**Autonomous shopping cart robot for a supermarket pilot**

**Who and why**
- A supermarket chain wants to try carts that lead shoppers to goods or follow them, weigh and scan what goes in, and take payment.
- Pilot volume: 10 carts a year.

**Carrying**
- 80 kg in all: 25 kg of small goods at hand height, 55 kg of heavy goods low down.
- The small goods can be raised at least 180 mm under power, for unloading without stooping. No gap may open for a finger.
- Everything put in is weighed.
- A place for the shopper's own bag.

**Driving**
- At least 1.1 m/s ahead, fully laden.
- Moves sideways, to clear a shelf without turning.
- Keeps its wheels on the floor with a 10 mm floor error under one of them.
- Runs 6 hours at an average of 200 W; recharges within 2 hours, by itself or by cable. The stores' chargers serve 48 V packs.

**People**
- Stops within 1 m when a person steps in front.
- Stops when the lower body is pushed with 200 N or less, from any side.
- A stop button within the shopper's reach.
- Withstands a 200 N pull on the handle, and 300 N from a shopper who leans on the loaded upper space.

**Size, mass, surroundings**
- Travelling size at most 1,300 x 750 x 1,250 mm (length, width, height), so that two carts pass in an aisle and shoppers see over it.
- At most 140 kg empty.
- IP52: dust, drips and spilt drinks.
- The battery can be changed without removing the outer covers.

**Cost**
- Aim: 30,000 euros a cart at ten a year. Tooling must pay for itself within the first year's carts.

**Design reasoning**

**What the brief asks of the machine**

My estimate of the parts' weights is 158 kg, so the laden cart is 238 kg. Braking at 1.5 m/s² from 1.25 m/s takes 1.25²/(2 × 1.5) = 0.52 m; 0.2 s of reaction adds 0.25 m. That fits within 1 m, so I design for 1.5 m/s².

Accelerating 238 kg at that rate takes 357 N. Rolling drag, assumed at 3 %, adds 70 N. Over four wheels of 127 mm radius this is 427/4 × 0.127 = 13.6 N m each.

**Choices that fix the layout**

| Question | Options | Outcome |
|---|---|---|
| Moving sideways | Two driven wheels and castors; four steered wheels; four mecanum wheels | Two fixed driven wheels can't roll sideways. Steered wheels need eight motors. Mecanum needs four. |
| Uneven floor | Rigid frame; four springs; rocking front axle | A rigid frame lifts a wheel on a 10 mm error. Springs let the body sink and tilt with the load. One pivot keeps four wheels down. |
| Motor position | In line; right-angle | Two 136 mm motors end to end fill 272 of the 276 mm between the gearbox faces, leaving no room for gears. Right-angle it is. |
| Weighing | A scale for each load space; one weighed frame | One frame carries both spaces and needs four cells. |
| Covers | Injection moulded; thermoformed | Ten carts can't pay for large steel moulds. Formed sheet needs only simple ones. |

The stack is a low base with battery and drives, a scanning slot from 310 to 340 mm above the floor, then a cargo tray with a basket over it. Two safety scanners at opposite corners of the slot see all round.

**Wheels that stay on the floor**

Each wheel has a 400 W servo motor of 1.27 N m and a 16:1 gearbox: 0.9 × 1.27 × 16 = 18 N m rated against 13.6 needed. At 3,000 rpm that would be 2.5 m/s; the drives limit it to 1.25. The ratio leaves more speed than the job needs.

The gearbox carries no wheel load. A 25 mm shaft runs in two 6205 bearings in a turned housing, and the dished wheel puts its middle plane 3.5 mm from the outer bearing's middle.

The front axle is a welded cradle on a 20 mm pin. It rocks 2.3° each way, which takes up 410 × tan 2.3° = 16 mm under one wheel. With the basket up and laden, I estimate that a rear wheel lifts at 1.9 m/s² sideways; hence the 1.5 limit.

**A basket that rises without pinching**

A scissor lift would take up the space over the tray. An inclined mast behind it leaves the tray open. The carriage runs 250 mm on two 20 mm rails leaning 30°, so the basket rises 250 × cos 30° = 216 mm.

The basket with its carriage weighs about 17 kg. With 25 kg in it, the push along the rails is 42 × 9.81 × cos 30° = 357 N. The actuator gives 1,200 N, which also covers a leaning shopper. Its screw locks itself and only pushes, so the basket follows it down by its own weight. If the basket is raised by hand and let go, a damper of 6 N s/mm holds it to about 60 mm/s laden.

Sleeves and a rear shield slide inside the fixed covers and still lap them by 12 mm at the top. The mast covers end 25 mm below the lowered basket (ISO 13854); close under it, their 7 mm step would crush a fingertip. A rubber lip inside the back cover's upper edge leaves 4 mm round the shield, where the bare slot of 9 mm would take a fingertip in.

Two aluminium bearers, 15 mm thick and 27 deep, carry the basket. With the 300 N on the front rim above one bearer, the first screw hole sees (300 × 495 + 123 × 140)/(11 × 27²/6) = 124 MPa. The alloy yields near 275.

**Weighing while people lean on it**

Tray and mast stand on one steel frame on four 50 kg cells. The handle must not, or each pull would read as goods. It has its own column of two 50 x 20 x 2 tubes on the fixed plate. A 200 N pull acts 668 mm above the foot: 134 N m/2,900 mm³ = 46 MPa, even if one tube takes it all.

Set screws 0.6 mm under the cells' free ends catch an overload. The tray stays 4 mm clear of the shell.

**A skirt that feels a push**

The two base skirts are screwed into a ring on eight rubber mounts, 1.5 mm from nine contact pads. Two more pads lie behind the rear cover. Stiff printed props behind ten of the pads take the knock; the low one at the tail sits on the bay's end pan.

**Materials and processes at ten a year**

| Pieces | Material | Process and what it asks |
|---|---|---|
| Chassis, cradle | S235 | Laser, bend, weld; bores reamed |
| Weighed frame, mast, carriage | S355, 3 mm | Laser, bend; open sections |
| Upper, belly and deck plates, bearers, console beam | 6061-T6 | Laser; flat shapes, some with tapped holes |
| Light panels, shield | 5052-H32 | Laser, bend |
| Hub housings; shafts | 6061-T6; 42CrMo4 | Turned; shafts also milled, hardened, ground |
| Skirts, shells, tray, tub, side panels | ABS, 3 to 4 mm | Thermoformed, trimmed; draft and round edges |
| Column legs, mast covers, fascia | ABS, 3 mm | Laser; legs and mast covers hot bent |
| Guard, basket wall, bag pocket | Smoked PET, 4 to 5 mm | Laser, hot bent; surfaces that unroll flat |
| Console, knees, sleeves, straps, hatch | PA12 | Printed; the console is split to fit the printer |

**Bought parts and leads**

The 48 V, 30 Ah pack holds 1,440 Wh; six hours at 200 W take 1,200. Wheels, motors, gearboxes, rails, actuator, cells, scanners, cameras and all electronics but one I/O board are bought. A programmable safety relay reads scanners, pads, wheel speeds and two stop buttons, one on the console's front and one on the right leg.

Motor cables drop from the electronics tray. The console's harness climbs inside the left leg. Leads in the console's shell have slack, so that it can be lifted while plugged in.

**Building and servicing**

Weld the chassis, pin in the front axle with its hubs, then fit rear hubs, motors, wheels and electronics. The battery comes up from below on its belly plate while the bay is open above. Base covers follow, then upper plate, scale, the finished lift, tray, column, basket and console.

To change the battery, raise the cart on a stand, take off tray and deck plate, unplug it through the windows below, and lower it on a jack.

**Check against the brief**

| Target | Verdict |
|---|---|
| Leads or follows, scans, takes payment | Tracking and depth cameras, barcode and card readers are in the model; the software isn't, and has to be worked out and tested |
| 80 kg, as 25 + 55 | Drives and bearers sized for it; whole cart to be tested |
| Rise of 180 mm | Met: 216 mm |
| No finger gap | Missed: the mast covers keep 25 mm from the lowered basket and the back cover's lip 4 mm from the shield, but on each side a slot of 9.5 mm lies open between shield and sleeve, wide enough for a fingertip. The mast cover's rear wall runs in it, so these three have to be laid out anew. That the weighed shield never touches the fixed lip is to be tested |
| Weighs everything | Basket and tray, yes; the bag pocket is not weighed. Must it be? That is for the buyer to say; it would need cells of its own. Accuracy to be tested |
| Bag place | Met: pocket behind the column, 500 mm wide, 220 high and 220 deep at the rim. It narrows to 30 mm at its floor, so a full bag has to be tried in it |
| 1.1 m/s; sideways | Met: 1.25 m/s ahead, 0.3 m/s sideways |
| 10 mm floor error | Met: 16 mm |
| 6 h, 2 h charge, 48 V | 6 h met with a new pack, and until it has aged to 83 % of its capacity. Charging, through contacts under the front floor or a socket in the nose, takes 30 Ah/25 A = 1.2 h plus the final taper; to be tested |
| Stop within 1 m | 0.77 m calculated; to be tested |
| Stop at a 200 N push | Estimated 40 to 150 N; to be tested |
| Stop button in reach | Met: two, 700 and 1,030 mm above the floor |
| 200 N on the handle | Column 46 MPa; printed shell and its screws to be tested |
| 300 N lean | Bearers 124 MPa; tub, bonds, carriage and mast to be tested |
| Travelling size | Met: 1,172 x 680 x 1,122 mm. With the basket up it is 1,297 long and 1,320 high, and only creeps |
| 140 kg | Missed: about 158 kg, and a low scanner will add 1. 19 kg must come off: chassis, cradle, weighed frame, mast and carriage, by my estimate 43 kg of steel, have to be worked out in aluminium half as thick again. That saves 43 × (1 − 1.5 × 2.7/7.85) = 21 kg, barely enough, and may cost stiffness and money |
| IP52 | To be tested |
| Battery change | Only tray and deck plate come off above, and the belly plate comes down with the battery. But the smoked guard is bonded to the tray and leaves with it. Is that an outer cover? If the buyer says so, the plugs must be moved to where they are reached from below |
| 30,000 euros | Not costed, nor are the forming moulds, which the first ten carts must repay; both need quotes before anything is ordered. Formed covers, laser-cut sheet and printed pieces serve the aim |

Two more dangers remain. The safety scanners see only at slot height; below it, unrated depth cameras slow the cart and the skirt stops it. And the skirt travels only a few millimetres, so it ends a push but doesn't soften a blow at full speed. A third safety scanner must look ahead from low in the nose, where it sees a person lying down; the hatch there, with its charging socket, must make room. Sideways and astern, tests must find a speed, perhaps under 0.3 m/s, at which the skirt does no harm, even to someone caught between cart and shelf.

The model that follows doesn't have these changes yet. The low scanner, the harmless speed and the finger slots hold up its release: no shopper may use the cart before they are settled and its stops and strength have passed their tests. The weight must come down too, but it endangers nobody.

design.py (build123d, millimetres) builds the pieces and their assembly, and ends with product, the parts list, where each made piece names the folder of its shop programs. Its other words: bodies: what moves as one, the first standing still; joins: how the copies of a body hold; joints: a tree, each at 0 in the pose drawn; stops: copies that meet at the end of a range; couples: gears, screws, belts and cables; rolls: how it runs on the floor; cables: drawn only; order: each copy with the way it comes from, and how far; show: about six seconds of the product at work; along: threaded on before the wire is fixed; carries: the load of its use; yearly: how many are made in a year; spec: the ratings, loads, sizes and flows of such a product; drives: what moves each axis; tools: tool points with their payload; unit: two parts of one bought reducer or screw. Part 1 of 5:

FILE: design.py
"""Emart"eli" self-driving shopping cart. x runs forward from the handle, y to the cart's left, z up from the floor."""

import math
from functools import cache

from build123d import *


LENGTH, HALF_WIDTH, HEIGHT, CLEARANCE = 1172, 340, 1122, 25
SIDES = (1, -1)  # left, right
BOND = 0.18  # adhesive line
CLEAR = {3: 3.4, 4: 4.5, 5: 5.5, 6: 6.6, 8: 9}  # clearance holes
CLINCH = {4: (5.4, 7.9), 5: (6.4, 8.7)}  # self-clinching nuts: hole, body
COUNTERSINK = 13.44  # ISO 10642 M6
BOW = 11  # every nose is bowed by this angle to each side

# Base covers
SLOT_LOW, SLOT_HIGH = 310, 340  # the scanners' slot
SKIRT_WALL, COVER_WALL = 4, 3
HULL = [  # z, tail, nose, half width, tail corner, nose corner, bow of the tail, which is its draft
    (21, 329, 925, 110, 22, 40, 14), (CLEARANCE, 299, 961, 160, 30, 62, 14), (29, 267, 991, 215, 42, 95, 12), (36, 227, 1016, 252, 52, 125, 8),
    (53, 173, 1053, 285, 58, 152, 4.5), (75, 137, 1083, 302, 54, 172, 3), (105, 125, 1112, 317, 42, 186, 3), (145, 141, 1138, 330, 34, 197, 4),
    (185, 156, 1157, 337, 32, 203, 4), (222, 173, 1170, 340, 32, 205, 4), (255, 189, 1163, 340, 32, 205, 4), (288, 205, 1163, 340, 32, 205, 4),
    (303, 214, 1159, 336, 32, 201, 4), (312, 224, 1150, 327, 30, 192, 4), (326, 242, 1134, 311, 26, 176, 4)]
TAIL_LIP_X, NOSE_LIP_Z, SEAM = 134, 255, 0.6
TAIL_EDGE = [(TAIL_LIP_X, 96), (168, 196, 500), (226, SLOT_LOW, 50), (270, SLOT_LOW)]  # the skirt's rear edge
NOSE_EDGE = [(990, SLOT_LOW), (1018, SLOT_LOW, 20), (1039, NOSE_LIP_Z, 32), (1200, NOSE_LIP_Z)]
WHEEL_WELL = [(258, -20), (962, -20), (962, 280, 50), (258, 280, 50)]
BELLY_HOLE_AT, BELLY_HOLE_D = (970, 142), 9
HATCH_W, HATCH_Z0, HATCH_Z1, HATCH_CREASE_Z = 205, 95, 190, 122
HATCH_NICKS, HATCH_NICK_Y = (115, 175), (2, 18)
HATCH_OPENING = [(1112, -20), (1150, -20), (1150, 90, 12), (1112, 90, 12)]
TOP_Z = 309  # top cover and rear cover
TOP_COVER = [(250, 1157, 331, 200), (TOP_Z, 1155, 320, 212)]  # z, nose, half width, corner
TOP_COVER_X, TOP_COVER_HEM = 234, 257  # the skirt floats under the hem
CORE_X0, CORE_X1, CORE_Y, CORE_R = 242, 1035, 230, 70
WINDOW_W, WINDOW_H, WINDOW_Z = 170, 36, 283
LENSES = [(-38, 16), (13, 16), (38, 16)]  # y, diameter
MICROPHONES = [(-24, -5), (-24, 5)]
REAR_COVER = [  # z, rear face, shoulder, half width
    (62, 146, 178, 268), (78, 142, 170, 278), (100, 138, 163, 292), (121, 132, 158, 301), (138, 118, 156, 307), (153, 98, 156, 310), (171, 87, 158, 314),
    (205, 96, 172, 318), (249, 112, 192, 319), (282, 129, 207, 319), (299, 142, 216, 315), (TOP_Z, 158, 227, 304)]
REAR_BULGE_Y, REAR_COVER_HEIGHT = 232, 232
REAR_WINDOW_X, REAR_WINDOW_Z, REAR_WINDOW = 146, 271, (180, 46)

# Upper body
SHELL_X0, SHELL_X1, SHELL_Y, SHELL_R, SHELL_TOP = 262, 1160, 316, 190, 455
SHELL_DRAFT = 2.5  # how far its foot is drawn in
SHELL_OPENING = [(240, -215), (1005, -215, 70), (1005, 215, 70), (240, 215)]
BADGE_W, BADGE_H, BADGE_Z = 82, 23, 428
TRAY_X0, TRAY_FLOOR, TRAY_KNEE, TRAY_RIM = 386, 400, 458, 498
TRAY_X1, TRAY_Y, RIM_W = 1150, 306, 17  # the weighed tray stays 4 clear of the shell all round
GUARD_LEAN, GUARD_TOP, GLAZING = 7, 552, 4
GUARD_EDGE = [(1200, 460), (412, 460, 20), (398, TRAY_RIM - 1), (432, TRAY_RIM - 1), (446, 478, 20), (589, 478, 25), (632, GUARD_TOP, 45), (1200, GUARD_TOP)]
PANEL_TOP_REAR, PANEL_TOP_FRONT = (92, 881), (222, 949)
PANEL_HEEL_X, PANEL_TOE_X, PANEL_INSTEP_X, PANEL_FOOT_TOP = 226, 1005, 395, 437
PANEL_TOE_TOP_X = 946
PANEL_EDGE = [PANEL_TOP_REAR, (PANEL_HEEL_X, SLOT_HIGH, 36), (PANEL_TOE_X, SLOT_HIGH, 22), (PANEL_TOE_TOP_X, PANEL_FOOT_TOP, 45),
              (PANEL_INSTEP_X, PANEL_FOOT_TOP, 85), PANEL_TOP_FRONT]
CROWN_Z, CROWN_R = 490, 2050  # the sides curve in above this height
BEVEL_W, BEVEL_DEPTH = 32, 12
LEG_Y, LEG_Z0 = 250, 458
POCKET_LEAN, POCKET_X, POCKET_TOP, POCKET_FOOT_Z, POCKET_Y, POCKET_R, POCKET_BOW = 16, 60, 635, 378, 287, 50, 5
POCKET_NOTCH = (160, 14)  # in the middle of its lower edge
POCKET_SCREWS = [(-228, 33), (-202, 0)]  # along its corner from the top, and the angle round it
HOOK_AT, HOOK_NECK, HOOK_BARB, HOOK_W, HOOK_R = -15, 25, 12, 10, 2  # the pocket's upper corners hook into the legs: the neck's top, down from the rim
HOOK_PLAY, HOOK_LIFT = 0.5, 11  # in the leg's slot; the pocket goes in this much too high and is let down
POCKET_FLOOR_AT, POCKET_FLOOR_T, DRIP_D, POCKET_DRAINS = -238, 8, 4, [side * 20 for side in SIDES]  # its underside, down the pocket's face; y
POCKET_RIB_AT = POCKET_FLOOR_AT - BOND / 2 - GLAZING
REAR_STOP_AT = (172, 700)  # a second stop button, in the shopper's sight on the inner face of the right leg
ANTENNA_AT, ANTENNA_SIZE, ANTENNA_LEAD = (-279, 140), (100, 22, 6), 2  # in the right leg, well clear of its tube: y and height over the pocket's rim

# Mast and basket. In the mast's frame x is square to its front and z runs up along it.
MAST_LEAN, PARTING_X, PARTING_Z = 30, 553, 847
MAST = Plane((PARTING_X, 0, PARTING_Z), x_dir=(math.cos(math.radians(MAST_LEAN)), 0, -math.sin(math.radians(MAST_LEAN))),
             z_dir=(math.sin(math.radians(MAST_LEAN)), 0, math.cos(math.radians(MAST_LEAN))))
MAST_BACK, ARM_BACK, ARM_Y0, BASKET_Y, ARM_R = -126, -106, 213, 308, 50
BACK_COVER_Y, BACK_COVER_S, BACK_COVER_T, BACK_COVER_LIP = LEG_Y, (-590, 18), 3, ARM_BACK - 2.5
FRONT_PANEL_Y, FRONT_PANEL_N, FRONT_PANEL_S0, PANEL_T = 210, -1.5, -500, 2
FRONT_SCREWS = [(side * 199, s) for side in SIDES for s in (-30, -106, -182)]
PLUG_S, PLUG_D = -22, 18
BASKET_LEAN, BASKET_Z0, BASKET_RIM, BASKET_TOP, BASKET_WALL = 12, 885, 985, 1103, 5
BASKET_DRAFT = 1.2  # on the sides
BASKET_FLOOR_Z, KNEE_X1, KNEE_R = 915, 640, 60
BACKREST_X, BACKREST_LEAN, BACKREST_H = 461, 22.5, 80  # the floor's upturned rear edge
BASKET_EDGE = [(1250, BASKET_TOP), (527, BASKET_TOP, 185), (412, 897, 50), (430, 850), (497, 850), (546, 935, 110), (1250, 935)]
KNEE_Y = BASKET_Y - BASKET_WALL - 3.5
KNEE_PAD = [(452, 870), (500, 870), (540, 938), (636, 938), (636, 982), (497, 982), (482, 925)]  # the basket's wall is bonded to it
TUB_DRAINS, DRAIN_D = [(x, side * 60) for x in (660, 1040) for side in SIDES], 10  # a leak drips into the cargo tray
# The lift is a telescope: a sleeve under each knee and a shield behind them run inside the fixed covers, and stay in them at full stroke.
# It isn't closed yet: on each side a slot of 9.5 lies open between shield and sleeve
GUARD_GAP, GUARD_LAP, SLEEVE_WALL, SLEEVE_SPIGOT, SLEEVE_Y0 = 4, 12, 2.5, 18, (211.5, 208, 226)  # inner edge in front, behind and of the spigot
ARM_TOP, COVER_LIP_H = PARTING_Z + 1 - 25, 12  # the arm covers end a finger's room below the lowered knees
SHIELD_N, SHIELD_T, SHIELD_Y, SHIELD_TOP, SHIELD_PAD = -114, 1, 240, 14, (214, 234, -45, 5)

# Console. In its frame x runs up the sloping face and z is square to it.
CONSOLE_SLOPE = 27.5
CONSOLE = Plane((PANEL_TOP_REAR[0], 0, PANEL_TOP_REAR[1]), x_dir=(math.cos(math.radians(CONSOLE_SLOPE)), 0, math.sin(math.radians(CONSOLE_SLOPE))),
                z_dir=(-math.sin(math.radians(CONSOLE_SLOPE)), 0, math.cos(math.radians(CONSOLE_SLOPE))))
FACE_W, SOFFIT_W = 129, 36
CONSOLE_ROWS = [  # height, rear, front, half width at the rear, at the crease and in front, front corner
    (1, 1, 147, 302, 291, 279, 12), (37, 9, 168, 295, 282, 267, 16), (68, 15, 210, 288, 270, 254, 20), (90, 18, 250, 283, 260, 243, 22),
    (104, 23, 272, 278, 253, 235, 24), (119, 33, 279, 266, 243, 226, 28), (FACE_W, 52, 273, 238, 224, 211, 28)]
POD_Y = 222
POD_EDGE = [(120, 22), (160, 8, 40), (215, 4, 34), (273, 94), (250, 108), (120, 108)]
HANDLE = [  # each of the two horns: a point on its centre line; width and depth of the grip there
    ((66, 246, 76), 84, 58), ((46, 250, 114), 62, 50), ((23, 243, 142), 44, 41), ((9, 212, 156), 36, 34), ((2, 165, 161), 34, 31),
    ((0, 128, 162), 34, 31)]
FASCIA_U0, FASCIA_U1, FASCIA_Y, FASCIA_W = 66, 262, 206, FACE_W - COVER_WALL
SCREEN_AT, SCREEN_SIZE = (153, 0), (146, 210)
KNOB_AT, KNOB_D, COLLAR_D, COLLAR_H = (168, -155), 50, 76, 7
KNOB_TILT = 6
PHONE_AT, PHONE_SIZE = (158, 157), (136, 70)
STOP_W, STOP_HOLE = 44, 22.3
READER_Y, CARD_Y, REAR_SENSOR_W = -160, 155, 58
BROW_PORT, BROW_PORT_D = (279, 88, 124), 6
EYE_BOSS_AT, EYE_BOSS_LEAN, EYE_BOSS_SIZE = (73, 924), 11, (68, 52)  # the tracking camera's boss; its foot in the cart's x, z
TRACKER_AT, TRACKER_TILT, TRACKER_SIZE = (67, 956), 10, (60, 26, 20)  # the lens looks back and this much upward: at 1 m it sees from 0.5 to 1.95 m
BARREL, TRACKER_SCREWS = (14, 17), [side * 36 for side in SIDES]  # the lens: diameter, length

# Wheels and drives. A drive's frame stands on its gearbox's face: z runs outward, x toward the motor.
WHEEL_R, WHEEL_W, TRACK, REAR_AXLE, FRONT_AXLE = 127, 100, 410, 381, 825
ROLLERS, ROLLER_R, ROLLER_END_R, ROLLER_L = 12, 18, 12.1, 104
GEARBOX_Y, RATIO, MOTOR_TORQUE, MOTOR_RPM = 138, 16, 1.27, 3000
FLANGE, PILOT_D, FLANGE_PCD, MOTOR_SHAFT_D = 60, 50, 70, 14  # the servo standard's 60 mm flange
MOTOR_AXIS, MOTOR_FACE, STATOR_L, BRAKE_L, ENCODER_L = -77, 55, 88, 30, 18
SPIGOT_D, HUB_FLANGE_D, HUB_PCD, BARREL_D, FLANGE_TOP, HOUSING_L = 82, 120, 102, 60, 21, 89
BEARING_BORE, BEARING_D, BEARING_W, BEARINGS_AT = 25, 52, 15, (20, 63)  # 6205
SEAL_SEAT_D, WHEEL_SEAT, SHAFT_START, SHAFT_END = 32, 91, -28, 116
CLIP_AT, CLIP_W, CLIP_GROOVE_D, SEAL_AT = 78, 2, 55, 82  # DIN 472
DRIVE_KEY, WHEEL_KEY = (5, 5, 20, -15, MOTOR_SHAFT_D / 2 - 3), (8, 7, 20, 104, BEARING_BORE / 2 - 4)  # DIN 6885: width, height, length, middle, floor
END_THREAD = 20  # M8 in the shaft's end
ROCK, PIVOT_D, BUSH_D, WEB_X, CRADLE_T, CRADLE_H = 2.3, 20, 24, 62, 8, 120  # the front axle's cradle
PIVOT_SCREWS, BUSH_FLANGE, SHIM_T = [side * 18 for side in SIDES], 3, 1  # the shims are chosen to leave 0.2 at each end
BORE_END = SHAFT_START - 2  # the shaft's tip stays clear of the floor of the gearbox's hollow output
MOTOR_WINDOW = (26, 97, 37)  # from y, to y, half height

# Chassis
WALL_Y, WALL_T, CHASSIS_TOP, FLOOR_Z, FLOOR_L, FLOOR_T = 146, 3, 306, 52, 190, 2
TAIL_X, NOSE_X, TAIL_PLATE_Z, NOSE_PLATE_Z = 187, 1110, 171, 183  # the motors go in under the plates
BULKHEAD_T, BULKHEAD_TOP, BULKHEAD_LIP, REAR_BULKHEAD_X = 5, 212, 32, 440
BULKHEAD_GAP = WEB_X + CRADLE_T + BUSH_FLANGE + SHIM_T + 0.2  # from the front axle
BAY_X = (REAR_BULKHEAD_X + BULKHEAD_T, FRONT_AXLE - BULKHEAD_GAP - BULKHEAD_T)  # the battery's bay, open below
BELLY_T, LEDGE_W, LEDGE_T, LEDGE_HOLES = 5, 24, 6, [(13, side * 110) for side in SIDES]
BUFFER_AT, TRAY_FIX = (-15, 118), (-20, 50)  # on a bulkhead's lip
POSTS, POST_D = [(x, side * 172) for x in (330, 930) for side in SIDES], 30
BATTERY_X, BATTERY_Y, BATTERY_H = (472, 718), 136, 150
BATTERY_SCREWS = [(x, side * 100) for x in (505, 685) for side in SIDES]
BATTERY_POLES = [(695, 17), (695, -45), (695, -14)]  # plus, minus, charge and data
FAN_AT, FAN_HOLES, FAN_T, FAN_LEAD, GROMMET_D = (603, 255), 50, 15, (660, 270), 12
CAMERA_SCREWS, HATCH_SCREWS, HATCH_BACK_X = (-78, 78), [(side * 60, 196) for side in SIDES], 1075
HATCH_MAGNET, MAGNET_X = (78, 146), 1120
HATCH_PLACES = [(y, 141) for y in (0, 46, -46)]  # charging socket, key switch, brake release: halfway up the opening, which passes a plug of 55
PAN_Y, PAN_LAP, PAN_SCREWS = WALL_Y - WALL_T - 0.5, 6, [(side * 60, 184) for side in SIDES]  # hatch box and tail pan shut the bay's ends
AXLE_WINDOW, FLAP_SIZE, FLAP_T = (148, 138), (164, 156), 6
DUST_STRIP_X, DUST_STRIP_Y, DUST_STRIP_W = (258, 1019), 193, 10
DOCK_X, DOCK_SIZE, DOCK_SCREWS, DOCK_LEAD = 132, (100, 104, 22), [side * 60 for side in SIDES], 44  # the docking contacts under the front floor
SOCKET_SCREWS, HATCH_BACK_T = [side * 19 for side in SIDES], 10
REAR_COVER_SCREWS = [(214, side * 180) for side in SIDES]
# The scanners stand on shelves beside the chassis, and only their heads reach up through the slot
SCANNERS, SCANNER_SIZE, SCANNER_HEAD_D, SCANNER_HOLE = [(1042, 236), (227, -236)], (80, 42, 95), 60, 64  # width, height of the case and overall
SCANNER_Z, SCANNER_PCD, SHELF_W, SCANNER_LEAD, SCANNER_LEADS_Z = 257, 44, 64, 50, (268, 286)

# Bumper. The skirts are screwed into one ring, which floats on eight rubber mounts, 1.5 clear of contact pads all round
OUTRIGGERS, OUTRIGGER_Y, HANGER_L, BRACKET_T = (330, 603, 880), 274, 35, 3
HANGERS, TOP_COVER_SCREWS = ([(x, side * y) for x in OUTRIGGERS for side in SIDES] for y in (OUTRIGGER_Y, 248))
MOUNT_D, MOUNT_H, MOUNT_STUD, MOUNT_THREAD, HANGER_ACCESS = 20, 25, 18, 8, 13
STIFFENER_X, STIFFENER_Y, STIFFENER_TOP, STIFFENER_T = (250, 890), 282, 94, 2
STIFFENER_FOOT, STIFFENER_LEAN, STAY_AT = (297.1, 75), 30, (650, 250)  # y, z; x, y
STRAP_T, NOSE_LAPS, TAIL_LAPS = 4, [(1136, 187), (972, 37)], [(248, 37)]  # x, and the z at which left and right meet
LAP_SIZE, LAP_ROOT, LAP_T, LAP_SCREWS = (18, 48), 11, (4, 11), [side * 14 for side in SIDES]  # thickness of the lower and the upper
SEAM_ACCESS = [(x, LAP_SCREWS[0]) for x, _ in NOSE_LAPS[1:] + TAIL_LAPS]  # holes in the belly, for the driver
PROP_D, PROP_L = 24, {"side": 159, "flank": 176, "nose": 39, "tail": 78}  # each carries a pad, and takes the knock behind it
SIDE_PROP_AT, FLANK_PROPS = (580, 118), [(250, 190), (980, 222)]
NOSE_PROPS, TAIL_PROPS = [(side * 90, 224) for side in SIDES], [(side * 120, 184) for side in SIDES]  # the tail's lie behind the rear cover
PAD_H, PAD_R, PAD_GAP, PAD_LEAD, LEAD_HOLE, LOW_PAD_AT = 10, 15, 1.5, 10, 4, (-14, 68)  # the low pad feels the skirt's tail
LEAD_BUSH_D, LEAD_BUSH_HOLE = 7, 7.5

# Bought electrics: length, width, height and the plug sockets on top; each is drawn as a case of its class's size with two ears
TRAY_T, EAR, EAR_T, SOCKET_H = 5, 8, 4, 6
UNITS = {
    "servo drive": (100, 72, 34, [(-38, 22), (-38, -2), (-38, -24), (36, 22), (36, -4), (36, -24)]),
    "computer": (150, 110, 48, [(x, y) for y in (-40, 40) for x in (-60, -36, -12, 12, 36, 60)]),
    "router": (70, 56, 24, [(-20, 0), (20, 0), (0, 18), (0, -18)]),
    "converter 24": (100, 58, 32, [(-36, 0), (36, 0)]),
    "converter 12": (80, 58, 28, [(28, 0), (-28, 0)]),
    "safety relay": (96, 45, 40, [(x, y) for y in (-15, 15) for x in (-40, -24, -8, 8, 24, 40)] + [(-8, 0), (8, 0)]),
    "pad block": (80, 28, 20, [(13 * (k - 2.5), y) for k in range(6) for y in (-7, 7)]),
    "lift driver": (80, 52, 30, [(-28, -14), (-28, 14), (28, 0)]),
    "bus block": (64, 44, 26, [(x, y) for y in (-11, 11) for x in (-24, -8, 8, 24)]),
    "contactor": (56, 44, 50, [(18, -8), (-18, -8), (0, 12)]),
    "fuse holder": (56, 26, 24, [(-18, 0), (18, 0)]),
    "key fuse": (44, 22, 22, [(-12, 0), (12, 0)]),
    "charge fuse": (44, 22, 22, [(-12, 0), (12, 0)]),
    "charge relay": (48, 24, 34, [(-16, 0), (0, 0), (16, 0)]),
    "precharge unit": (48, 24, 26, [(-16, 0), (0, 0), (16, 0)]),
    "release unit": (80, 64, 52, [(x, y) for y in (18, -18) for x in (-24, 0, 24)]),
    "inertial unit": (36, 30, 12, [(0, 0)]),
    "weighing unit": (90, 44, 16, [(-34, 11), (-34, -11), (34, 11), (34, -11), (0, 0)]),
    "console hub": (90, 60, 14, [(x, y) for y in (-18, 0, 18) for x in (-33, -11, 11, 33)]),
    "barcode reader": (50, 44, 32, [(0, 0)]),
    "card reader": (50, 44, 32, [(0, 0)]),
    "speaker": (50, 50, 20, [(0, 0)]),
    "microphone": (24, 20, 10, [(0, 0)])}
BOARD_AT, BOARD_SIZE, BOARD_T, BOARD_LIFT = (690, 78), (120, 80), 1.6, 10
BOARD_HOLES = [(x, y) for x in (-55, 0, 55) for y in (-35, 35)]
BOARD_PLUGS = {"supply": (-38, -31), "lift": (-16, -31), "driver": (-16, -12), "safety": (16, -31), "fan 1": (33, -32), "fan 2": (43, -32),
               "hall": (50, -12), "usb": (-60, 21)}

# Upper plate, scale, column and lift
PLATE_Z, PLATE_T = SLOT_HIGH + COVER_WALL, 8
PLATE_TOP = PLATE_Z + PLATE_T
SHELL_SCREWS = [(x, side * 255) for x in (400, 660, 930) for side in SIDES]
TAIL_SCREWS = [(205, 50), (205, 150)]
FOOT_BOSSES, FOOT_BOSS_Z, LEG_BOSSES, BOSS_D = (470, 900), 378, (660, 820), 28
CELL_Y, CELL_ENDS, CELL_SIZE, CELL_HOLES, CELL_PAD = 140, [(401, 295), (869, 975)], (130, 30, 22), 15, 10  # fixed end, loaded end
SCALE_X, SCALE_Y, SCALE_T, MAT_T, DECK_T, TONGUE = (270, 1000), 218, 3, 2, 2, [(1090, 120, 40), (1050, 195, 30)]
SCALE_TOP = PLATE_TOP + 2 * CELL_PAD + CELL_SIZE[2] + SCALE_T
SERVICE_Y, PLATE_WINDOWS, SCALE_WINDOWS = 122, [(324, 372), (420, 850), (904, 1010)], [(338, 606), (626, 970)]  # the electrics are reached through them
DECK_X0, DRIVER_HOLE, POST_ACCESS = 316, 10, 16  # the deck plate shuts the windows, with the mat as its gasket
KERB_X, KERB_Y, KERB_W, KERB_H, PLATE_DRAINS = (308, 432), 208, 8, 6, [(290, side * 208) for side in SIDES]
OVERLOAD_GAP, OVERLOAD_L = 0.6, 25  # a cell sinks 0.4 at its rating; set with a feeler gauge
TRAY_SCREWS = [(x, side * 185) for x in (480, 895) for side in SIDES]
FOOT_ROW_Z, BOLT_ACCESS = 373, 20  # the driver passes the shell behind the side panel
MAST_BOLTS, MAST_DOWELS, DOWEL = [(x, FOOT_ROW_Z) for x in (288, 360, 432)], [(x, FOOT_ROW_Z) for x in (310, 452)], (6, 10)
MAST_SHIM_T, MAST_FOOT_Z, MAST_EDGE_N = 1, 358, -12  # the mast drops on with this much play a side; a shim is chosen to fill it
MAST_WEB, MAST_T, MAST_S, STROKE = -75, 3, (-552, 10), 250
MAST_INSIDE = SCALE_Y + MAST_SHIM_T
MAST_REAR, MAST_Y = MAST_WEB - MAST_T, MAST_INSIDE + MAST_T
RAIL_Y, RAIL_S, RAIL_PITCH, BLOCKS_S, BLOCK_H, BLOCK_HOLES = 134, (-550, 10), 60, (-498, -292), 30, (32, 36)  # size 20 profile rail, tapped M6 from below
RAIL_SCREWS = [(side * RAIL_Y, sum(RAIL_S) / 2 + RAIL_PITCH * (k - 4)) for side in SIDES for k in range(9)]
BLOCK_SCREWS = [(side * RAIL_Y + i * BLOCK_HOLES[0] / 2, s + j * BLOCK_HOLES[1] / 2) for side in SIDES for s in BLOCKS_S for i in SIDES for j in SIDES]
CARRIAGE_N, CARRIAGE_S, BEARER_Y, BEARER_T = MAST_WEB + BLOCK_H, (-530, -10), 150, 15
CARRIAGE_Y, CARRIAGE_FRONT = BEARER_Y + BEARER_T / 2 + MAST_T, CARRIAGE_N + MAST_T
STANDOFF = (7.1, 10)  # self-clinching, M5: hole, length
LIP_BACK = FRONT_PANEL_N - PANEL_T - STANDOFF[1]  # the carriage's lips pass behind the apron
LIFT_SWITCH_AT, LIFT_SWITCH_D = (78, -522), 12  # it sees the carriage at its lowest
BEARER_BOLTS = [(-27, s) for s in (-175, -110, -45)]
TUB_SCREWS, KNEE_SCREWS = (660, 790, 920, 1040), [(530, 240), (610, 240)]
BEARER_END, BEARER_NOSE = TUB_SCREWS[-1] + 15, (1092, 905)  # its nose's tip and top
RIM_BLOCK_Y, RIM_BLOCK_T, RIM_BLOCK_TOP = (105, 215), 4, BASKET_RIM - 5
CROSS_BAR_X, CROSS_BAR_Y, CROSS_BAR_Z, SIDE_BLOCK_L = 830, 282, (895, 907), 90
PINS_S, PIN_D, PIN_THREAD, EYE_W = (-531, -81), 8, 11, 18  # the eyes of actuator and damper
DAMPER_Y, DAMPER_D, DAMPER_ROD_D, DAMPER_PISTON = -70, 22, 8, (-480, -460)
MAST_WINDOWS, CARRIAGE_WINDOWS = [(100, -510, -325), (100, -275, -60)], [(95, -505, -325), (85, -255, -140)]  # half width, from s, to s
MAST_LIP = (205, -562, 22)  # folded back under the web, which it stiffens at the lower blocks: half width, s, depth
CLEVIS_SIZE, CLEVIS_HOLES = (36, 50, 27), [(x, y) for x in (-11, 11) for y in (-17, 17)]
APRON_S, APRON_T, APRON_SCREWS = (-500, -215), 1.5, [(-22, -470), (-22, -320)]
APRON_NOTCH = (209, -304)  # y, s: room for the sleeves
ARM_STUD_Y, ARM_STUDS, ARM_SPACER_L = 200, (-105, -160, -235), MAST_REAR - ARM_BACK - COVER_WALL
COVER_BLOCK_S, COVER_BLOCK_L, COVER_BLOCK_N, COVER_SCREW_Y = -415, 124, -99, 233
COVER_BLOCK_SCREWS, BACK_COVER_SCREWS, INSERT = (-50, 50), (-50, 50), (5, 8)  # along the block; heat-set M4: hole, length
COLUMN_X, COLUMN_LEAN, COLUMN_TUBE, FOOT_T, CAP_T, BEAM_T = 310, 15, (50, 20, 2), 5, 6, 5
BOSS_HOLE, HARNESS_FOOT, HARNESS_TOP = 10, (240, 374), (25, -40)  # x, z and the console's u, w
COLUMN_Y = LEG_Y + COVER_WALL + COLUMN_TUBE[1] / 2
FOOT_HOLES, CAP_HOLES = [(x, y) for x in (-28, 46) for y in (-20, 20)], (44, 120)
CONSOLE_SCREWS = [(u, 235) for u in (45, 125)]


# ---------------------------------------------------------------- sketch and feature helpers

def tan(degrees):
    return math.tan(math.radians(degrees))


def leaning(x, z, degrees):
    """A frame at (x, 0, z) whose upright leans forward by that angle."""
    return Plane((x, 0, z), x_dir=(1, 0, -tan(degrees)), z_dir=(tan(degrees), 0, 1))


def at(frame, x, y, z):
    return tuple(frame.from_local_coords((x, y, z)))


def mast_x(z, n=0):
    """Where the plane n of the mast passes the height z."""
    return PARTING_X + (z - PARTING_Z) * tan(MAST_LEAN) + n / MAST.z_dir.Z


def in_mast(x, z, *radius):
    p = MAST.to_local_coords(Vector(x, 0, z))
    return (p.X, p.Z, *radius)


def leg_rear(z):
    return PANEL_HEEL_X + (PANEL_TOP_REAR[0] - PANEL_HEEL_X) * (z - SLOT_HIGH) / (PANEL_TOP_REAR[1] - SLOT_HIGH)


def leg_front(z):
    return PANEL_INSTEP_X + (PANEL_TOP_FRONT[0] - PANEL_INSTEP_X) * (z - PANEL_FOOT_TOP) / (PANEL_TOP_FRONT[1] - PANEL_FOOT_TOP)


def column_x(z):
    return COLUMN_X - (z - PLATE_TOP) * tan(COLUMN_LEAN)


def outline(points):
    """A polygon; a point's third number rounds that corner."""
    with BuildSketch() as sketch:
        Polygon(*[p[:2] for p in points], align=None)
        for p in points:
            if len(p) > 2 and p[2]:
                fillet(sketch.vertices().sort_by_distance((p[0], p[1], 0))[0], p[2])
    return sketch.face()


def oblong(x0, x1, y0, y1, r=0):
    return [(x0, y0, r), (x1, y0, r), (x1, y1, r), (x0, y1, r)]


def both_sides(half):
    """An outline from its left half."""
    return half + [(p[0], -p[1], *p[2:]) for p in half[::-1] if p[1]]


def plan(tail, nose, half, tail_r, nose_r, bow=BOW, tail_bow=0):
    """The cart's plan shape: straight sides, round corners and a bowed nose."""
    bow_r = 0.88 * (half / math.cos(math.radians(bow)) - nose_r * tan(45 - bow / 2)) / tan(bow)
    tip = nose + bow_r * (1 / math.cos(math.radians(bow)) - 1)
    return both_sides([(tip, 0, bow_r), (tip - half * tan(bow), half, nose_r), (tail, half, tail_r)] + [(tail - half * tan(tail_bow), 0, half)] * bool(tail_bow))


def strip(line, t, r):
    """The section of a bent sheet, t thick to the right of a line; r is the inner radius, or a point's third number."""
    ways = [(Vector(b[:2]) - Vector(a[:2])).normalized() for a, b in zip(line, line[1:])]
    near, far = [], []
    for p, a, b in zip(line, ways[:1] + ways, ways + ways[-1:]):
        turn, inner = a.cross(b).Z, p[2] if len(p) > 2 else r
        out = (a + b).cross(Vector(0, 0, 1)) * (t / (1 + a.dot(b)))
        near.append((p[0], p[1], 0 if abs(turn) < 1e-9 else inner + t * (turn < 0)))
        far.append((p[0] + out.X, p[1] + out.Y, 0 if abs(turn) < 1e-9 else inner + t * (turn > 0)))
    return near + far[::-1]


def prism(points, plane, start, end):
    with BuildPart() as part:
        extrude(plane.offset(start) * outline(points), amount=end - start, dir=plane.z_dir)
    return part.part


def upright(points, z0, z1):
    """From an outline in x, y."""
    return prism(points, Plane.XY, z0, z1)


def across(points, y0, y1):
    """From an outline in x, z."""
    return prism(points, Plane.XZ, -max(y0, y1), -min(y0, y1))


def along(points, x0, x1):
    """From an outline in y, z."""
    return prism(points, Plane.YZ, x0, x1)


def block(x0, x1, y0, y1, z0, z1, r=0):
    return upright(oblong(x0, x1, y0, y1, r), z0, z1)


def turned(profile):
    """From an outline in radius, z."""
    with BuildPart() as part:
        revolve(Plane.XZ * outline(profile), Axis.Z)
    return part.part


def rods(places, way, d, length, mode=Mode.ADD):
    with Locations(*[Plane(p, z_dir=way) for p in places]):
        Cylinder(d / 2, length, align=(Align.CENTER, Align.CENTER, Align.MIN), mode=mode)


def holes(places, way, d, depth):
    rods(places, way, d, depth, Mode.SUBTRACT)


def ring_of(d, count, z=0, first=45):
    return [(d / 2 * math.cos(math.radians(first + k * 360 / count)), d / 2 * math.sin(math.radians(first + k * 360 / count)), z) for k in range(count)]


def even(rows, count):
    """Rows at even steps, on curves that pass through the given ones and never overshoot them."""
    steps = [math.hypot(b[0] - a[0], max(abs(v - u) for u, v in zip(a[1:4], b[1:4]))) for a, b in zip(rows, rows[1:])]
    rates = [[(v - u) / h for u, v in zip(a, b)] for a, b, h in zip(rows, rows[1:], steps)]
    slopes = [rates[0], *([2 * p * q / (p + q) if p * q > 0 else 0 for p, q in zip(a, b)] for a, b in zip(rates, rates[1:])), rates[-1]]
    out = []
    for i in range(count):
        s, k = i * sum(steps) / (count - 1), 0
        while k < len(steps) - 1 and s > steps[k]:
            s, k = s - steps[k], k + 1
        t, h = s / steps[k], steps[k]
        out.append([(1 + 2 * t) * (1 - t) ** 2 * a + t * (1 - t) ** 2 * h * p + t * t * (3 - 2 * t) * b + t * t * (t - 1) * h * q
                    for a, b, p, q in zip(rows[k], rows[k + 1], slopes[k], slopes[k + 1])])
    return out


def lofted(levels, ruled=False):
    """A solid through (z, outline) levels."""
    return Solid.make_loft([Plane.XY.offset(z) * outline(points).outer_wire() for z, points in levels], ruled)


def sculpted(rows, section, count, wall=0):
    """A smooth solid through the rows, each (z, sizes for section); with a wall, the room that it leaves inside."""
    fine = [(z, section(*row)) for z, *row in even(rows, 16 * (count - 1) + 1)]
    if not wall:
        return lofted(fine[::16])
    girth = lambda points: sum(math.dist(a[:2], b[:2]) for a, b in zip(points, points[1:] + points[:1])) / 8
    levels = []
    for k in range(0, len(fine), 16):
        (za, a), (zb, b) = fine[max(k - 1, 0)], fine[min(k + 1, len(fine) - 1)]
        lift = 1 if k == 0 else -1 if k == len(fine) - 1 else math.sin(math.atan2(girth(b) - girth(a), zb - za))
        z = fine[k][0] + wall * lift
        near = [(math.sqrt(max(wall ** 2 - (h - z) ** 2, 0)), points) for h, points in fine if abs(h - z) < wall + 1e-6]
        points, inner = near[len(near) // 2][1], []
        for i, p in enumerate(points):
            before, here, after = (Vector(points[j % len(points)][:2]) for j in (i - 1, i, i + 1))
            m, n = (way.normalized().cross(Vector(0, 0, 1)) for way in (here - before, after - here))
            mid = (m + n).normalized()
            bulge = 1 / mid.dot(m) - 1
            reach = lambda way, cut=0: min(way.dot(Vector(q[i][:2])) - cut * q[i][2] - w for w, q in near)
            corner = (n * reach(m) - m * reach(n)).cross(Vector(0, 0, 1)) / m.cross(n).Z
            inner.append((corner.X, corner.Y, (mid.dot(corner) - reach(mid, bulge)) / bulge))
        levels.append((z, inner))
    return lofted(levels)


def skin(body, trim, t):
    """The sheet, t thick, that lies just inside those faces of a body which the trimming solid holds."""
    faces = [kept for face in body.faces() if (common := face & trim) for kept in common.faces()]
    return Solid.thicken(Shell(faces), -t)


def level_edges(part, z):
    return [e for e in part.edges() if abs((e @ 0).Z - z) + abs((e @ 0.5).Z - z) + abs((e @ 1).Z - z) < 0.01]


def mirrored(shape):
    with BuildPart() as part:
        add(shape.mirror(Plane.XZ))
    return part.part


# ---------------------------------------------------------------- base covers

@cache
def hull(wall=0):
    return sculpted(HULL, lambda *row: plan(*row[:5], tail_bow=row[5]), 29, wall)


@cache
def make_skirt_left():
    with BuildPart() as part:
        add(hull())
        add(hull(SKIRT_WALL), mode=Mode.SUBTRACT)
        add(across([(TAIL_LIP_X, 0), *TAIL_EDGE, *NOSE_EDGE, (1200, 0)], SEAM / 2, 400), mode=Mode.INTERSECT)
        add(upright(WHEEL_WELL, 0, 90), mode=Mode.SUBTRACT)
        add(upright(HATCH_OPENING, 60, 220), mode=Mode.SUBTRACT)
        holes([(x, y, CLEARANCE) for x, y in (BELLY_HOLE_AT, *SEAM_ACCESS)], (0, 0, 1), BELLY_HOLE_D, 15)
    return part.part


def make_skirt_right():
    return mirrored(make_skirt_left())


@cache
def top_cover_body(wall=0):
    """Band, top and the core of the slot; it runs on past the trimmed edges."""
    (z0, *low), (z1, *high) = TOP_COVER
    row = lambda z: [a + (b - a) * (z - z0) / (z1 - z0) - wall for a, b in zip(low, high)]
    core = lambda out: oblong(CORE_X0 - out, CORE_X1 + out, -CORE_Y - out, CORE_Y + out, CORE_R + out)
    with BuildPart() as part:
        add(lofted([(z, plan(195 + wall + (z - z0) * tan(3), row(z)[0], row(z)[1], 30 - wall, row(z)[2])) for z in (z0 - 10, z1 - wall)], ruled=True))
        fillet(level_edges(part, z1 - wall), 9 - wall)
        extrude(Plane.XY.offset(z1 - 10) * outline(core(1 - wall)), amount=60 - wall, taper=2)
        fillet(level_edges(part, z1 + 50 - wall), 7 - wall)
        fillet([e for e in level_edges(part, z1 - wall) if abs(e.center().Y) < CORE_Y + 5 and CORE_X0 - 5 < e.center().X < CORE_X1 + 5], 3 + wall)
    return part.part


def make_top_cover():
    with BuildPart() as part:
        add(top_cover_body())
        add(top_cover_body(COVER_WALL), mode=Mode.SUBTRACT)
        add(block(TOP_COVER_X, 1200, -400, 400, TOP_COVER_HEM, SLOT_HIGH - 1), mode=Mode.INTERSECT)
        for places, d in ((TOP_COVER_SCREWS, CLEAR[4]), (HANGERS, HANGER_ACCESS), (SCANNERS, SCANNER_HOLE)):
            holes([(x, y, TOP_Z) for x, y in places], (0, 0, -1), d, COVER_WALL)
        for y, d in LENSES:
            holes([(LENGTH, y, WINDOW_Z)], (-1, 0, 0), d, 30)
        holes([(LENGTH, y, WINDOW_Z + z) for y, z in MICROPHONES], (-1, 0, 0), 4, 30)
    return part.part


def oval(w, h, z):
    return oblong(-w / 2, w / 2, z - h / 2, z + h / 2, h / 2 - 0.5)


def make_nose_window():
    """The oval bezel of the front camera."""
    nose = TOP_COVER[0][1]
    with BuildPart() as part:
        add(along(oval(WINDOW_W, WINDOW_H + 4, WINDOW_Z), nose - 12, nose + 5))
        chamfer(part.faces().sort_by(Axis.X)[-1].edges(), 2)
        add(along(oval(WINDOW_W - 18, WINDOW_H - 14, WINDOW_Z), nose + 0.5, nose + 6), mode=Mode.SUBTRACT)
        add(top_cover_body().moved(Pos(BOND, 0, 0)), mode=Mode.SUBTRACT)
        for y, d in LENSES:
            holes([(LENGTH, y, WINDOW_Z)], (-1, 0, 0), d, 30)
        holes([(LENGTH, y, WINDOW_Z + z) for y, z in MICROPHONES], (-1, 0, 0), 4, 30)
    return part.part


@cache
def rear_cover_body(wall=0):
    section = lambda rear, shoulder, half: both_sides([(320, half + (320 - shoulder) * tan(2.5), 10), (shoulder, half, 22), (rear + 12, REAR_BULGE_Y, 40), (rear - 3, 0, 2000)])
    return sculpted(REAR_COVER, section, 19, wall)


REAR_RIM = leaning(TOP_COVER_X - 1, TOP_Z, 1.5)  # the rear cover's own frame, which gives its top some draft


def rear_oval(grow=0):
    return oval(REAR_WINDOW[0] + 2 * grow, REAR_WINDOW[1] + 2 * grow, REAR_RIM.to_local_coords(Vector(REAR_WINDOW_X, 0, REAR_WINDOW_Z)).Z)


REAR_SCANNER = REAR_RIM.to_local_coords(Vector(*SCANNERS[1], TOP_Z + 2))


def make_rear_cover():
    with BuildPart() as part:
        add(REAR_RIM.to_local_coords(rear_cover_body()))
        add(REAR_RIM.to_local_coords(rear_cover_body(COVER_WALL)), mode=Mode.SUBTRACT)
        add(block(-200, 0, -400, 400, -REAR_COVER_HEIGHT, 10), mode=Mode.INTERSECT)
        add(along(rear_oval(), -140, -70), mode=Mode.SUBTRACT)
        holes([REAR_RIM.to_local_coords(Vector(x, y, TOP_Z + 1)) for x, y in REAR_COVER_SCREWS], (tan(1.5), 0, -1), CLEAR[4], COVER_WALL + 2)
        holes([REAR_SCANNER], (0, 0, -1), SCANNER_HOLE, COVER_WALL + 4)
    return part.part


def make_rear_window():
    """The recess in the rear cover through which the rear camera looks."""
    back = REAR_RIM.to_local_coords(Vector(REAR_WINDOW_X, 0, REAR_WINDOW_Z))
    outside, inside = (REAR_RIM.to_local_coords(rear_cover_body(wall)) for wall in (0, COVER_WALL))
    with BuildPart() as part:
        add(along(rear_oval(-0.3), -140, back.X + 3) & outside)
        add(along(rear_oval(5), -140, back.X + 3) & inside.moved(Pos(BOND, 0, 0)))  # bonding flange
        add(along(rear_oval(-2.3), -140, back.X), mode=Mode.SUBTRACT)
        for y, d in LENSES:
            holes([(back.X, -y, back.Z)], (1, 0, 0), d, 3)
    return part.part


def hatch_outline(grow=0):
    return oblong(-HATCH_W / 2 - grow, HATCH_W / 2 + grow, HATCH_Z0 - grow, HATCH_Z1 + grow, 18 + grow)


def make_hatch():
    proud = lambda d: hull().moved(Pos(d * math.cos(math.radians(30)), 0, -d / 2))
    magnets = [(MAGNET_X + 0.1, side * HATCH_MAGNET[0], HATCH_MAGNET[1]) for side in SIDES]
    with BuildPart() as part:
        add(along(hatch_outline(), 1060, 1200) & proud(3.6))
        add(proud(0.5), mode=Mode.SUBTRACT)
        with BuildPart(mode=Mode.SUBTRACT):  # the seam inside its rim, the crease across it and two nicks
            add(along(hatch_outline(-4), 1060, 1200))
            add(along(hatch_outline(-5.5), 1060, 1200), mode=Mode.SUBTRACT)
            add(along(oblong(5 - HATCH_W / 2, HATCH_W / 2 - 5, HATCH_CREASE_Z, HATCH_CREASE_Z + 1.5), 1060, 1200))
            add([along(oblong(*HATCH_NICK_Y, z - 1, z + 1), 1060, 1200) for z in HATCH_NICKS])
            add(proud(2.8), mode=Mode.SUBTRACT)
        with BuildPart():  # posts for the magnets
            rods(magnets, (1, 0, 0), 15, 50)
            add(proud(2), mode=Mode.INTERSECT)
        holes(magnets, (1, 0, 0), 10.1, 3)
    return part.part


def pan(line, wing):
    """A bent wall from side to side of the bay, with a wing that laps each side's slanted edge."""
    add(across(strip(line, COVER_WALL, 5), -PAN_Y, PAN_Y))
    add([across(wing, side * (PAN_Y - 2.5), side * PAN_Y) for side in SIDES])


def make_hatch_box():
    """It shuts the bay's nose, and carries the charging socket, the key switch and the brake release behind the hatch."""
    x, back, roof, low, z = BAY_X[1] + FLOOR_L - PAN_LAP, HATCH_BACK_X, NOSE_PLATE_Z - 1, FLOOR_TOP + COVER_WALL, HATCH_PLACES[0][1]
    with BuildPart() as part:
        pan([(x, low), (x + 25, low), (back, 109), (back, roof), (NOSE_X, roof, 0.5), (NOSE_X, HATCH_SCREWS[0][1] + 10)],
            [(x, low - 1), (x + 25, low - 1), (back + 1, 108), (back + 1, 156), (x, low + 5)])
        add(along(oblong(-66, 66, z - 26, z + 26, 6), back, back + HATCH_BACK_T))
        holes([(NOSE_X, y, z) for y, z in HATCH_SCREWS], (1, 0, 0), CLEAR[4], COVER_WALL)
        holes([(back, y, z) for y, z in HATCH_PLACES], (1, 0, 0), 24.4, HATCH_BACK_T)
        holes([(back, y, z + dz) for y, z in HATCH_PLACES for dz in SOCKET_SCREWS], (1, 0, 0), 2.8, HATCH_BACK_T)
    return part.part


def make_tail_pan():
    """It shuts the bay's tail."""
    x, back, low = BAY_X[0] - FLOOR_L, TAIL_X - COVER_WALL, FLOOR_Z + COVER_WALL
    with BuildPart() as part:
        pan([(TAIL_X, TAIL_PLATE_Z), (TAIL_X, low), (x - 0.5, low)],
            [(back + 1, low + 5), (TAIL_X + 5, low - 1), (x + PAN_LAP, FLOOR_TOP), (x + PAN_LAP, low + 3), (TAIL_X + 8, TAIL_PLATE_Z - 1), (back + 1, TAIL_PLATE_Z - 1)])
        add(block(x - 10, x + PAN_LAP, -PAN_Y, PAN_Y, FLOOR_TOP, FLOOR_TOP + COVER_WALL))
        add(along(oblong(-100, 100, TAIL_PLATE_Z - 10, PAN_SCREWS[0][1] + 10, 6), back, TAIL_X))
        holes([(back, y, z) for y, z in PAN_SCREWS], (1, 0, 0), CLEAR[4], COVER_WALL)
        holes([(back, LOW_PAD_AT[0], LOW_PAD_AT[1] + PAD_LEAD)], (1, 0, 0), LEAD_HOLE, COVER_WALL)
    return part.part


# ---------------------------------------------------------------- bumper

def inside_skirt(way, depth=BOND / 3):
    """The room in the skirt, drawn up from the belly and back from the nose (way 1) or the tail (way -1)."""
    return hull(SKIRT_WALL).moved(Pos(-way * depth, 0, depth))


def strap(way, reach, laps, side):
    """Lines the left skirt's end within a reach. Its laps cross the seam: under those of the other side (side 1), or over them."""
    half = LAP_SIZE[1] / 2
    levels = lambda z: (z - LAP_T[0], z) if side > 0 else (z, z + LAP_T[1])
    with BuildPart() as part:
        add(reach & inside_skirt(way))
        add(inside_skirt(way, STRAP_T), mode=Mode.SUBTRACT)
        for x, z in laps:
            root = x + way * LAP_ROOT
            add(block(root, root + way * 30, SEAM / 2, half, z - 8, levels(z)[1]) & inside_skirt(way, 1))
            add(block(x, root + way, SEAM / 2, half, *levels(z)))
            add(upright(centred((x, 0), LAP_SIZE, r=4), *levels(z)))
            holes([(x, y, levels(z)[0]) for y in LAP_SCREWS], (0, 0, 1), CLEAR[4] if side > 0 else 3.4, max(LAP_T))
    return part.part


def nose_strap(side):
    """It runs round the hatch's opening and carries one of its magnets."""
    (y, z), edge = HATCH_MAGNET, HATCH_OPENING[2][1]
    reach = [(SEAM / 2, 20), (50, 20), (edge + 18, 95, 30), (edge + 18, 200, 12), (36, 206, 10), (36, 240, 8), (SEAM / 2, 240)]
    holder = [(MAGNET_X - 8, y - 9, 3), (MAGNET_X - 0.1, y - 9), (MAGNET_X - 0.1, edge), (1160, edge), (1160, edge + 14), (MAGNET_X - 8, edge + 14, 3)]
    with BuildPart() as part:
        add(strap(1, along(reach, NOSE_LAPS[1][0] + LAP_ROOT, 1200), NOSE_LAPS, side))
        add(along(oblong(-edge - 2, edge + 2, 108, 180, 10), 1080, 1200), mode=Mode.SUBTRACT)
        add(upright(holder, z - 9, z + 9) & inside_skirt(1, 1))
        holes([(MAGNET_X - 0.1, y, z)], (-1, 0, 0), 10.1, 3)
    return part.part


def make_nose_strap_left():
    return nose_strap(1)


def make_nose_strap_right():
    return mirrored(nose_strap(-1))


def tail_strap(side):
    return strap(-1, upright(oblong(150, TAIL_LAPS[0][0] - LAP_ROOT, SEAM / 2, 50), 20, 80), TAIL_LAPS, side)


def make_tail_strap_left():
    return tail_strap(1)


def make_tail_strap_right():
    """Its lug faces the low pad."""
    (y, z), face = LOW_PAD_AT, TAIL_X - COVER_WALL - PAD_H - PAD_GAP
    with BuildPart() as part:
        add(mirrored(tail_strap(-1)))
        add(block(face - 12, face, y - PROP_D / 2, y + PROP_D / 2, 20, z + 8, 2) & inside_skirt(-1, 1))
    return part.part

@cache
def make_stiffener_left():
    """Bonded along the skirt's lower edge, beside the wheels; its tab hangs on the low mount."""
    (x0, x1), (y, z), (x, stay), inner = STIFFENER_X, STIFFENER_FOOT, STAY_AT, STIFFENER_Y
    line = [(stay - 12, STIFFENER_TOP), (y + (STIFFENER_TOP - z) * tan(STIFFENER_LEAN), STIFFENER_TOP), (y, z)]
    with BuildPart() as part:
        add(along(strip(line, STIFFENER_T, STIFFENER_T), x0, x1))
        add(upright([(x0, 320), (x0, inner, 5), (x - 30, inner, 8), (x - 15, stay - 12, 8), (x + 15, stay - 12, 8), (x + 30, inner, 8), (x1, inner, 5), (x1, 320)], 0, 200), mode=Mode.INTERSECT)
        holes([(x, stay, STIFFENER_TOP)], (0, 0, -1), CLEAR[6], STIFFENER_T)
    return part.part


def make_stiffener_right():
    return mirrored(make_stiffener_left())


def make_stay():
    y = STAY_AT[1]
    with BuildPart() as part:
        add(upright([(-30, WALL_Y), (30, WALL_Y), (12, y + 12, 8), (-12, y + 12, 8)], 0, WALL_T))
        holes([(0, y, 0)], (0, 0, 1), CLEAR[6], WALL_T)
    return part.part


def make_skirt_bracket():
    y = HALF_WIDTH - SKIRT_WALL - 0.1
    with BuildPart() as part:
        add(along(strip([(y, MOUNT_Z + 40), (y, MOUNT_Z - BRACKET_T), (OUTRIGGER_Y - 11, MOUNT_Z - BRACKET_T)], BRACKET_T, BRACKET_T), -25, 25))
        holes([(0, OUTRIGGER_Y, MOUNT_Z)], (0, 0, -1), CLEAR[6], BRACKET_T)
    return part.part


def make_rubber_mount():
    r, top = MOUNT_D / 2, MOUNT_H + MOUNT_STUD
    return turned([(0, MOUNT_THREAD), (3, MOUNT_THREAD), (3, 0), (r, 0), (r, MOUNT_H), (3, MOUNT_H), (3, top - 0.6), (2.4, top), (0, top)])


def prop(length, bush=True):
    """Its pad's lead lies in the groove along its top. A bush at its foot lines the lead's hole in the steel, and clocks the prop."""
    foot, bush_l = (PAD_LEAD, 0, -WALL_T - 1), 2 * WALL_T + 1
    with BuildPart() as part:
        add(disc(PROP_D, length))
        add(block(PAD_LEAD - LEAD_HOLE / 2, PROP_D, -LEAD_HOLE / 2, LEAD_HOLE / 2, 0, length), mode=Mode.SUBTRACT)
        if bush:
            rods([foot], (0, 0, 1), LEAD_BUSH_D, bush_l)
            chamfer(level_edges(part, foot[2]), 0.4)
            holes([foot], (0, 0, 1), LEAD_HOLE - 0.5, bush_l)
        holes([(0, 0, 0)], (0, 0, 1), 3.8, 20)
    return part.part


def make_side_prop():
    return prop(PROP_L["side"], bush=False)


def make_flank_prop():
    return prop(PROP_L["flank"])


def make_nose_prop():
    return prop(PROP_L["nose"])


def make_tail_prop():
    return prop(PROP_L["tail"])


def make_contact_pad():
    with BuildPart() as part:
        with Locations((0, 0, PAD_H - PAD_R)):
            Sphere(PAD_R)
        rods([(0, 0, 0)], (0, 0, 1), PROP_D, PAD_H + 1, Mode.INTERSECT)
    return part.part


# ---------------------------------------------------------------- upper body

@cache
def shell_body(wall=0):
    with BuildPart() as part:
        add(lofted([(z, plan(200 + wall + d, SHELL_X1 - wall - d, SHELL_Y - wall - d, 30 - wall, SHELL_R - wall - d))
                    for z, d in ((SLOT_HIGH + wall, SHELL_DRAFT), (SHELL_TOP + 10 + wall, 0))], ruled=True))
        fillet(level_edges(part, SLOT_HIGH + wall), 7 - wall)
    return part.part


def make_upper_shell():
    with BuildPart() as part:
        add(shell_body())
        add(shell_body(COVER_WALL), mode=Mode.SUBTRACT)
        add(block(SHELL_X0, 1200, -400, 400, SLOT_HIGH - 5, SHELL_TOP), mode=Mode.INTERSECT)
        add(upright(SHELL_OPENING, SLOT_HIGH - 5, SLOT_HIGH + 5), mode=Mode.SUBTRACT)
        holes([(*SCANNERS[0], SLOT_HIGH)], (0, 0, 1), SCANNER_HOLE, COVER_WALL)
        holes([(x, y, SLOT_HIGH) for x, y in SHELL_SCREWS], (0, 0, 1), CLEAR[4], COVER_WALL)
        for side in SIDES:
            holes([(x, side * (SHELL_Y + 2), FOOT_BOSS_Z) for x in FOOT_BOSSES], (0, -side, 0), 5, 10)
            holes([(x, side * (SHELL_Y + 2), z) for x, z in MAST_BOLTS], (0, -side, 0), BOLT_ACCESS, 10)
    return part.part


def make_nose_oval():
    """The small oval above the slot."""
    with BuildPart() as part:
        add(along(oval(BADGE_W, BADGE_H, BADGE_Z), SHELL_X1 - 8, SHELL_X1 + 3))
        chamfer(part.faces().sort_by(Axis.X)[-1].edges(), 1)
        add(along(oval(BADGE_W - 8, BADGE_H - 8, BADGE_Z), SHELL_X1 + 1.8, SHELL_X1 + 4), mode=Mode.SUBTRACT)
        add(along(oval(30, 6, BADGE_Z), SHELL_X1 + 1, SHELL_X1 + 4), mode=Mode.SUBTRACT)
        holes([(SHELL_X1 + 1, side * 24, BADGE_Z) for side in SIDES], (1, 0, 0), 4, 3)
        add(shell_body().moved(Pos(BOND / 2, 0, 0)), mode=Mode.SUBTRACT)
    return part.part


@cache
def tray_body(wall=0):
    """All that lies under the tray's upper face, or under its lower face."""
    top, lean = TRAY_RIM - wall, (TRAY_RIM - wall - TRAY_KNEE) * tan(GUARD_LEAN)
    band = lambda d: plan(340 + wall + d, TRAY_X1 - wall - d, TRAY_Y - wall - d, 30 - wall, SHELL_R - 6 - wall)
    well = lambda d: plan(TRAY_X0 + RIM_W / 2 + d, TRAY_X1 - RIM_W - 5 - d, TRAY_Y - RIM_W - 5 - d, 70 - d, SHELL_R - RIM_W - 6 - d)
    floor = TRAY_FLOOR + COVER_WALL - wall
    with BuildPart() as hollow:
        add(lofted([(floor, well(8 - wall)), (TRAY_RIM + 10 - wall, well(-wall))], ruled=True))
        fillet(level_edges(hollow, floor), 35 + wall)
    with BuildPart() as part:
        add(lofted([(TRAY_FLOOR - 12, band(-1.5)), (TRAY_KNEE, band(0)), (top, band(lean))], ruled=True))
        add(hollow.part, mode=Mode.SUBTRACT)
        fillet(level_edges(part, top), 8 - wall)
    return part.part


def make_cargo_tray():
    with BuildPart() as part:
        add(tray_body())
        add(tray_body(COVER_WALL), mode=Mode.SUBTRACT)
        add(block(TRAY_X0, 1200, -400, 400, TRAY_FLOOR, TRAY_RIM + 5), mode=Mode.INTERSECT)
        holes([(x, y, TRAY_FLOOR) for x, y in TRAY_SCREWS], (0, 0, 1), CLEAR[5], COVER_WALL)
    return part.part


def make_deck_guard():
    out = (GLAZING + BOND) / math.cos(math.radians(GUARD_LEAN))
    corners = plan(300, TRAY_X1 + out + 1, TRAY_Y + out, 0, SHELL_R - 6)
    with BuildPart() as body:
        extrude(Plane.XY.offset(TRAY_KNEE) * outline([p[:2] for p in corners]), amount=140, taper=GUARD_LEAN)
        for x, y, r in corners:
            if r:
                fillet(min(body.edges(), key=lambda e: (e.center() - Vector(x, y, TRAY_KNEE + 70)).length), r if y else r - 160)
    with BuildPart() as part:
        add(skin(body.part, across(GUARD_EDGE, -400, 400), GLAZING))
    return part.part


def crown(inset=0, y0=200):
    """All that lies inside the left side's curved face."""
    y, r, turn = HALF_WIDTH - inset, CROWN_R - inset, math.radians(17)
    with BuildPart() as part:
        with BuildSketch(Plane.YZ):
            with BuildLine():
                top = (y - r * (1 - math.cos(turn)), CROWN_Z + r * math.sin(turn))
                Polyline(top, (y0, top[1]), (y0, 250), (y, 250), (y, CROWN_Z))
                TangentArc((y, CROWN_Z), top, tangent=(0, 1))
            make_face()
        extrude(amount=1200)
    return part.part


def crown_y(z):
    return HALF_WIDTH - CROWN_R + math.sqrt(CROWN_R ** 2 - max(z - CROWN_Z, 0) ** 2)


@cache
def panel_body(wall=0):
    """The L with its bevel and its round edge; both run on past the trimmed outline."""
    over, top = 24, 990
    out = over - wall * tan(math.degrees(math.atan2(BEVEL_DEPTH, BEVEL_W)) / 2)  # the creases move in with the wall
    rim = over - wall * tan(22.5)
    front = lambda z: leg_front(z) + out * 1.055
    rear = lambda z: leg_rear(z) - rim * 1.03
    toe = lambda z: PANEL_TOE_X + (PANEL_TOE_TOP_X - PANEL_TOE_X) * (z - SLOT_HIGH) / (PANEL_FOOT_TOP - SLOT_HIGH) + rim * 1.17
    z0, z1 = SLOT_HIGH - rim, PANEL_FOOT_TOP + out
    on_face = lambda e: all(abs((e @ k).Y + wall - crown_y((e @ k).Z)) < 0.3 for k in (0, 0.5, 1))
    with BuildPart() as bevelled:
        add(across([(20, top), (20, 270), (1120, 270), (1120, z1), (front(z1), z1, 85 - out), (front(top), top)], 200, 400))
        add(crown(wall), mode=Mode.INTERSECT)
        flat = bevelled.faces().filter_by(Plane.XZ).sort_by(Axis.Y)[-1]
        chamfer(level_edges(flat, z1), BEVEL_W + over, (BEVEL_W + over) * BEVEL_DEPTH / BEVEL_W, reference=flat)
    with BuildPart() as part:
        add(across([(rear(top + 20), top + 20), (rear(z0), z0, 36 + rim), (toe(z0), z0, 22 + rim), (toe(top + 20), top + 20)], 190, 400))
        add(crown(wall, 190), mode=Mode.INTERSECT)
        chamfer([e for e in level_edges(part, z0) if on_face(e)], over + 7)
        fillet([e for e in level_edges(part, z0 + over + 7) if on_face(e)], 13 - wall)
        add(bevelled.part, mode=Mode.INTERSECT)
    return part.part


@cache
def make_side_panel_left():
    with BuildPart() as part:
        add(panel_body())
        add(panel_body(COVER_WALL), mode=Mode.SUBTRACT)
        add(across(PANEL_EDGE, 250, 400), mode=Mode.INTERSECT)
    return part.part


def make_side_panel_right():
    return mirrored(make_side_panel_left())


SLEEVE_Z0 = ARM_TOP - STROKE * MAST.z_dir.Z - GUARD_LAP
LEG_BACK = leaning(leg_rear(POCKET_TOP) + 2, POCKET_TOP, math.degrees(math.atan(leg_rear(1) - leg_rear(0))))  # on the legs' rear face, at the pocket's rim
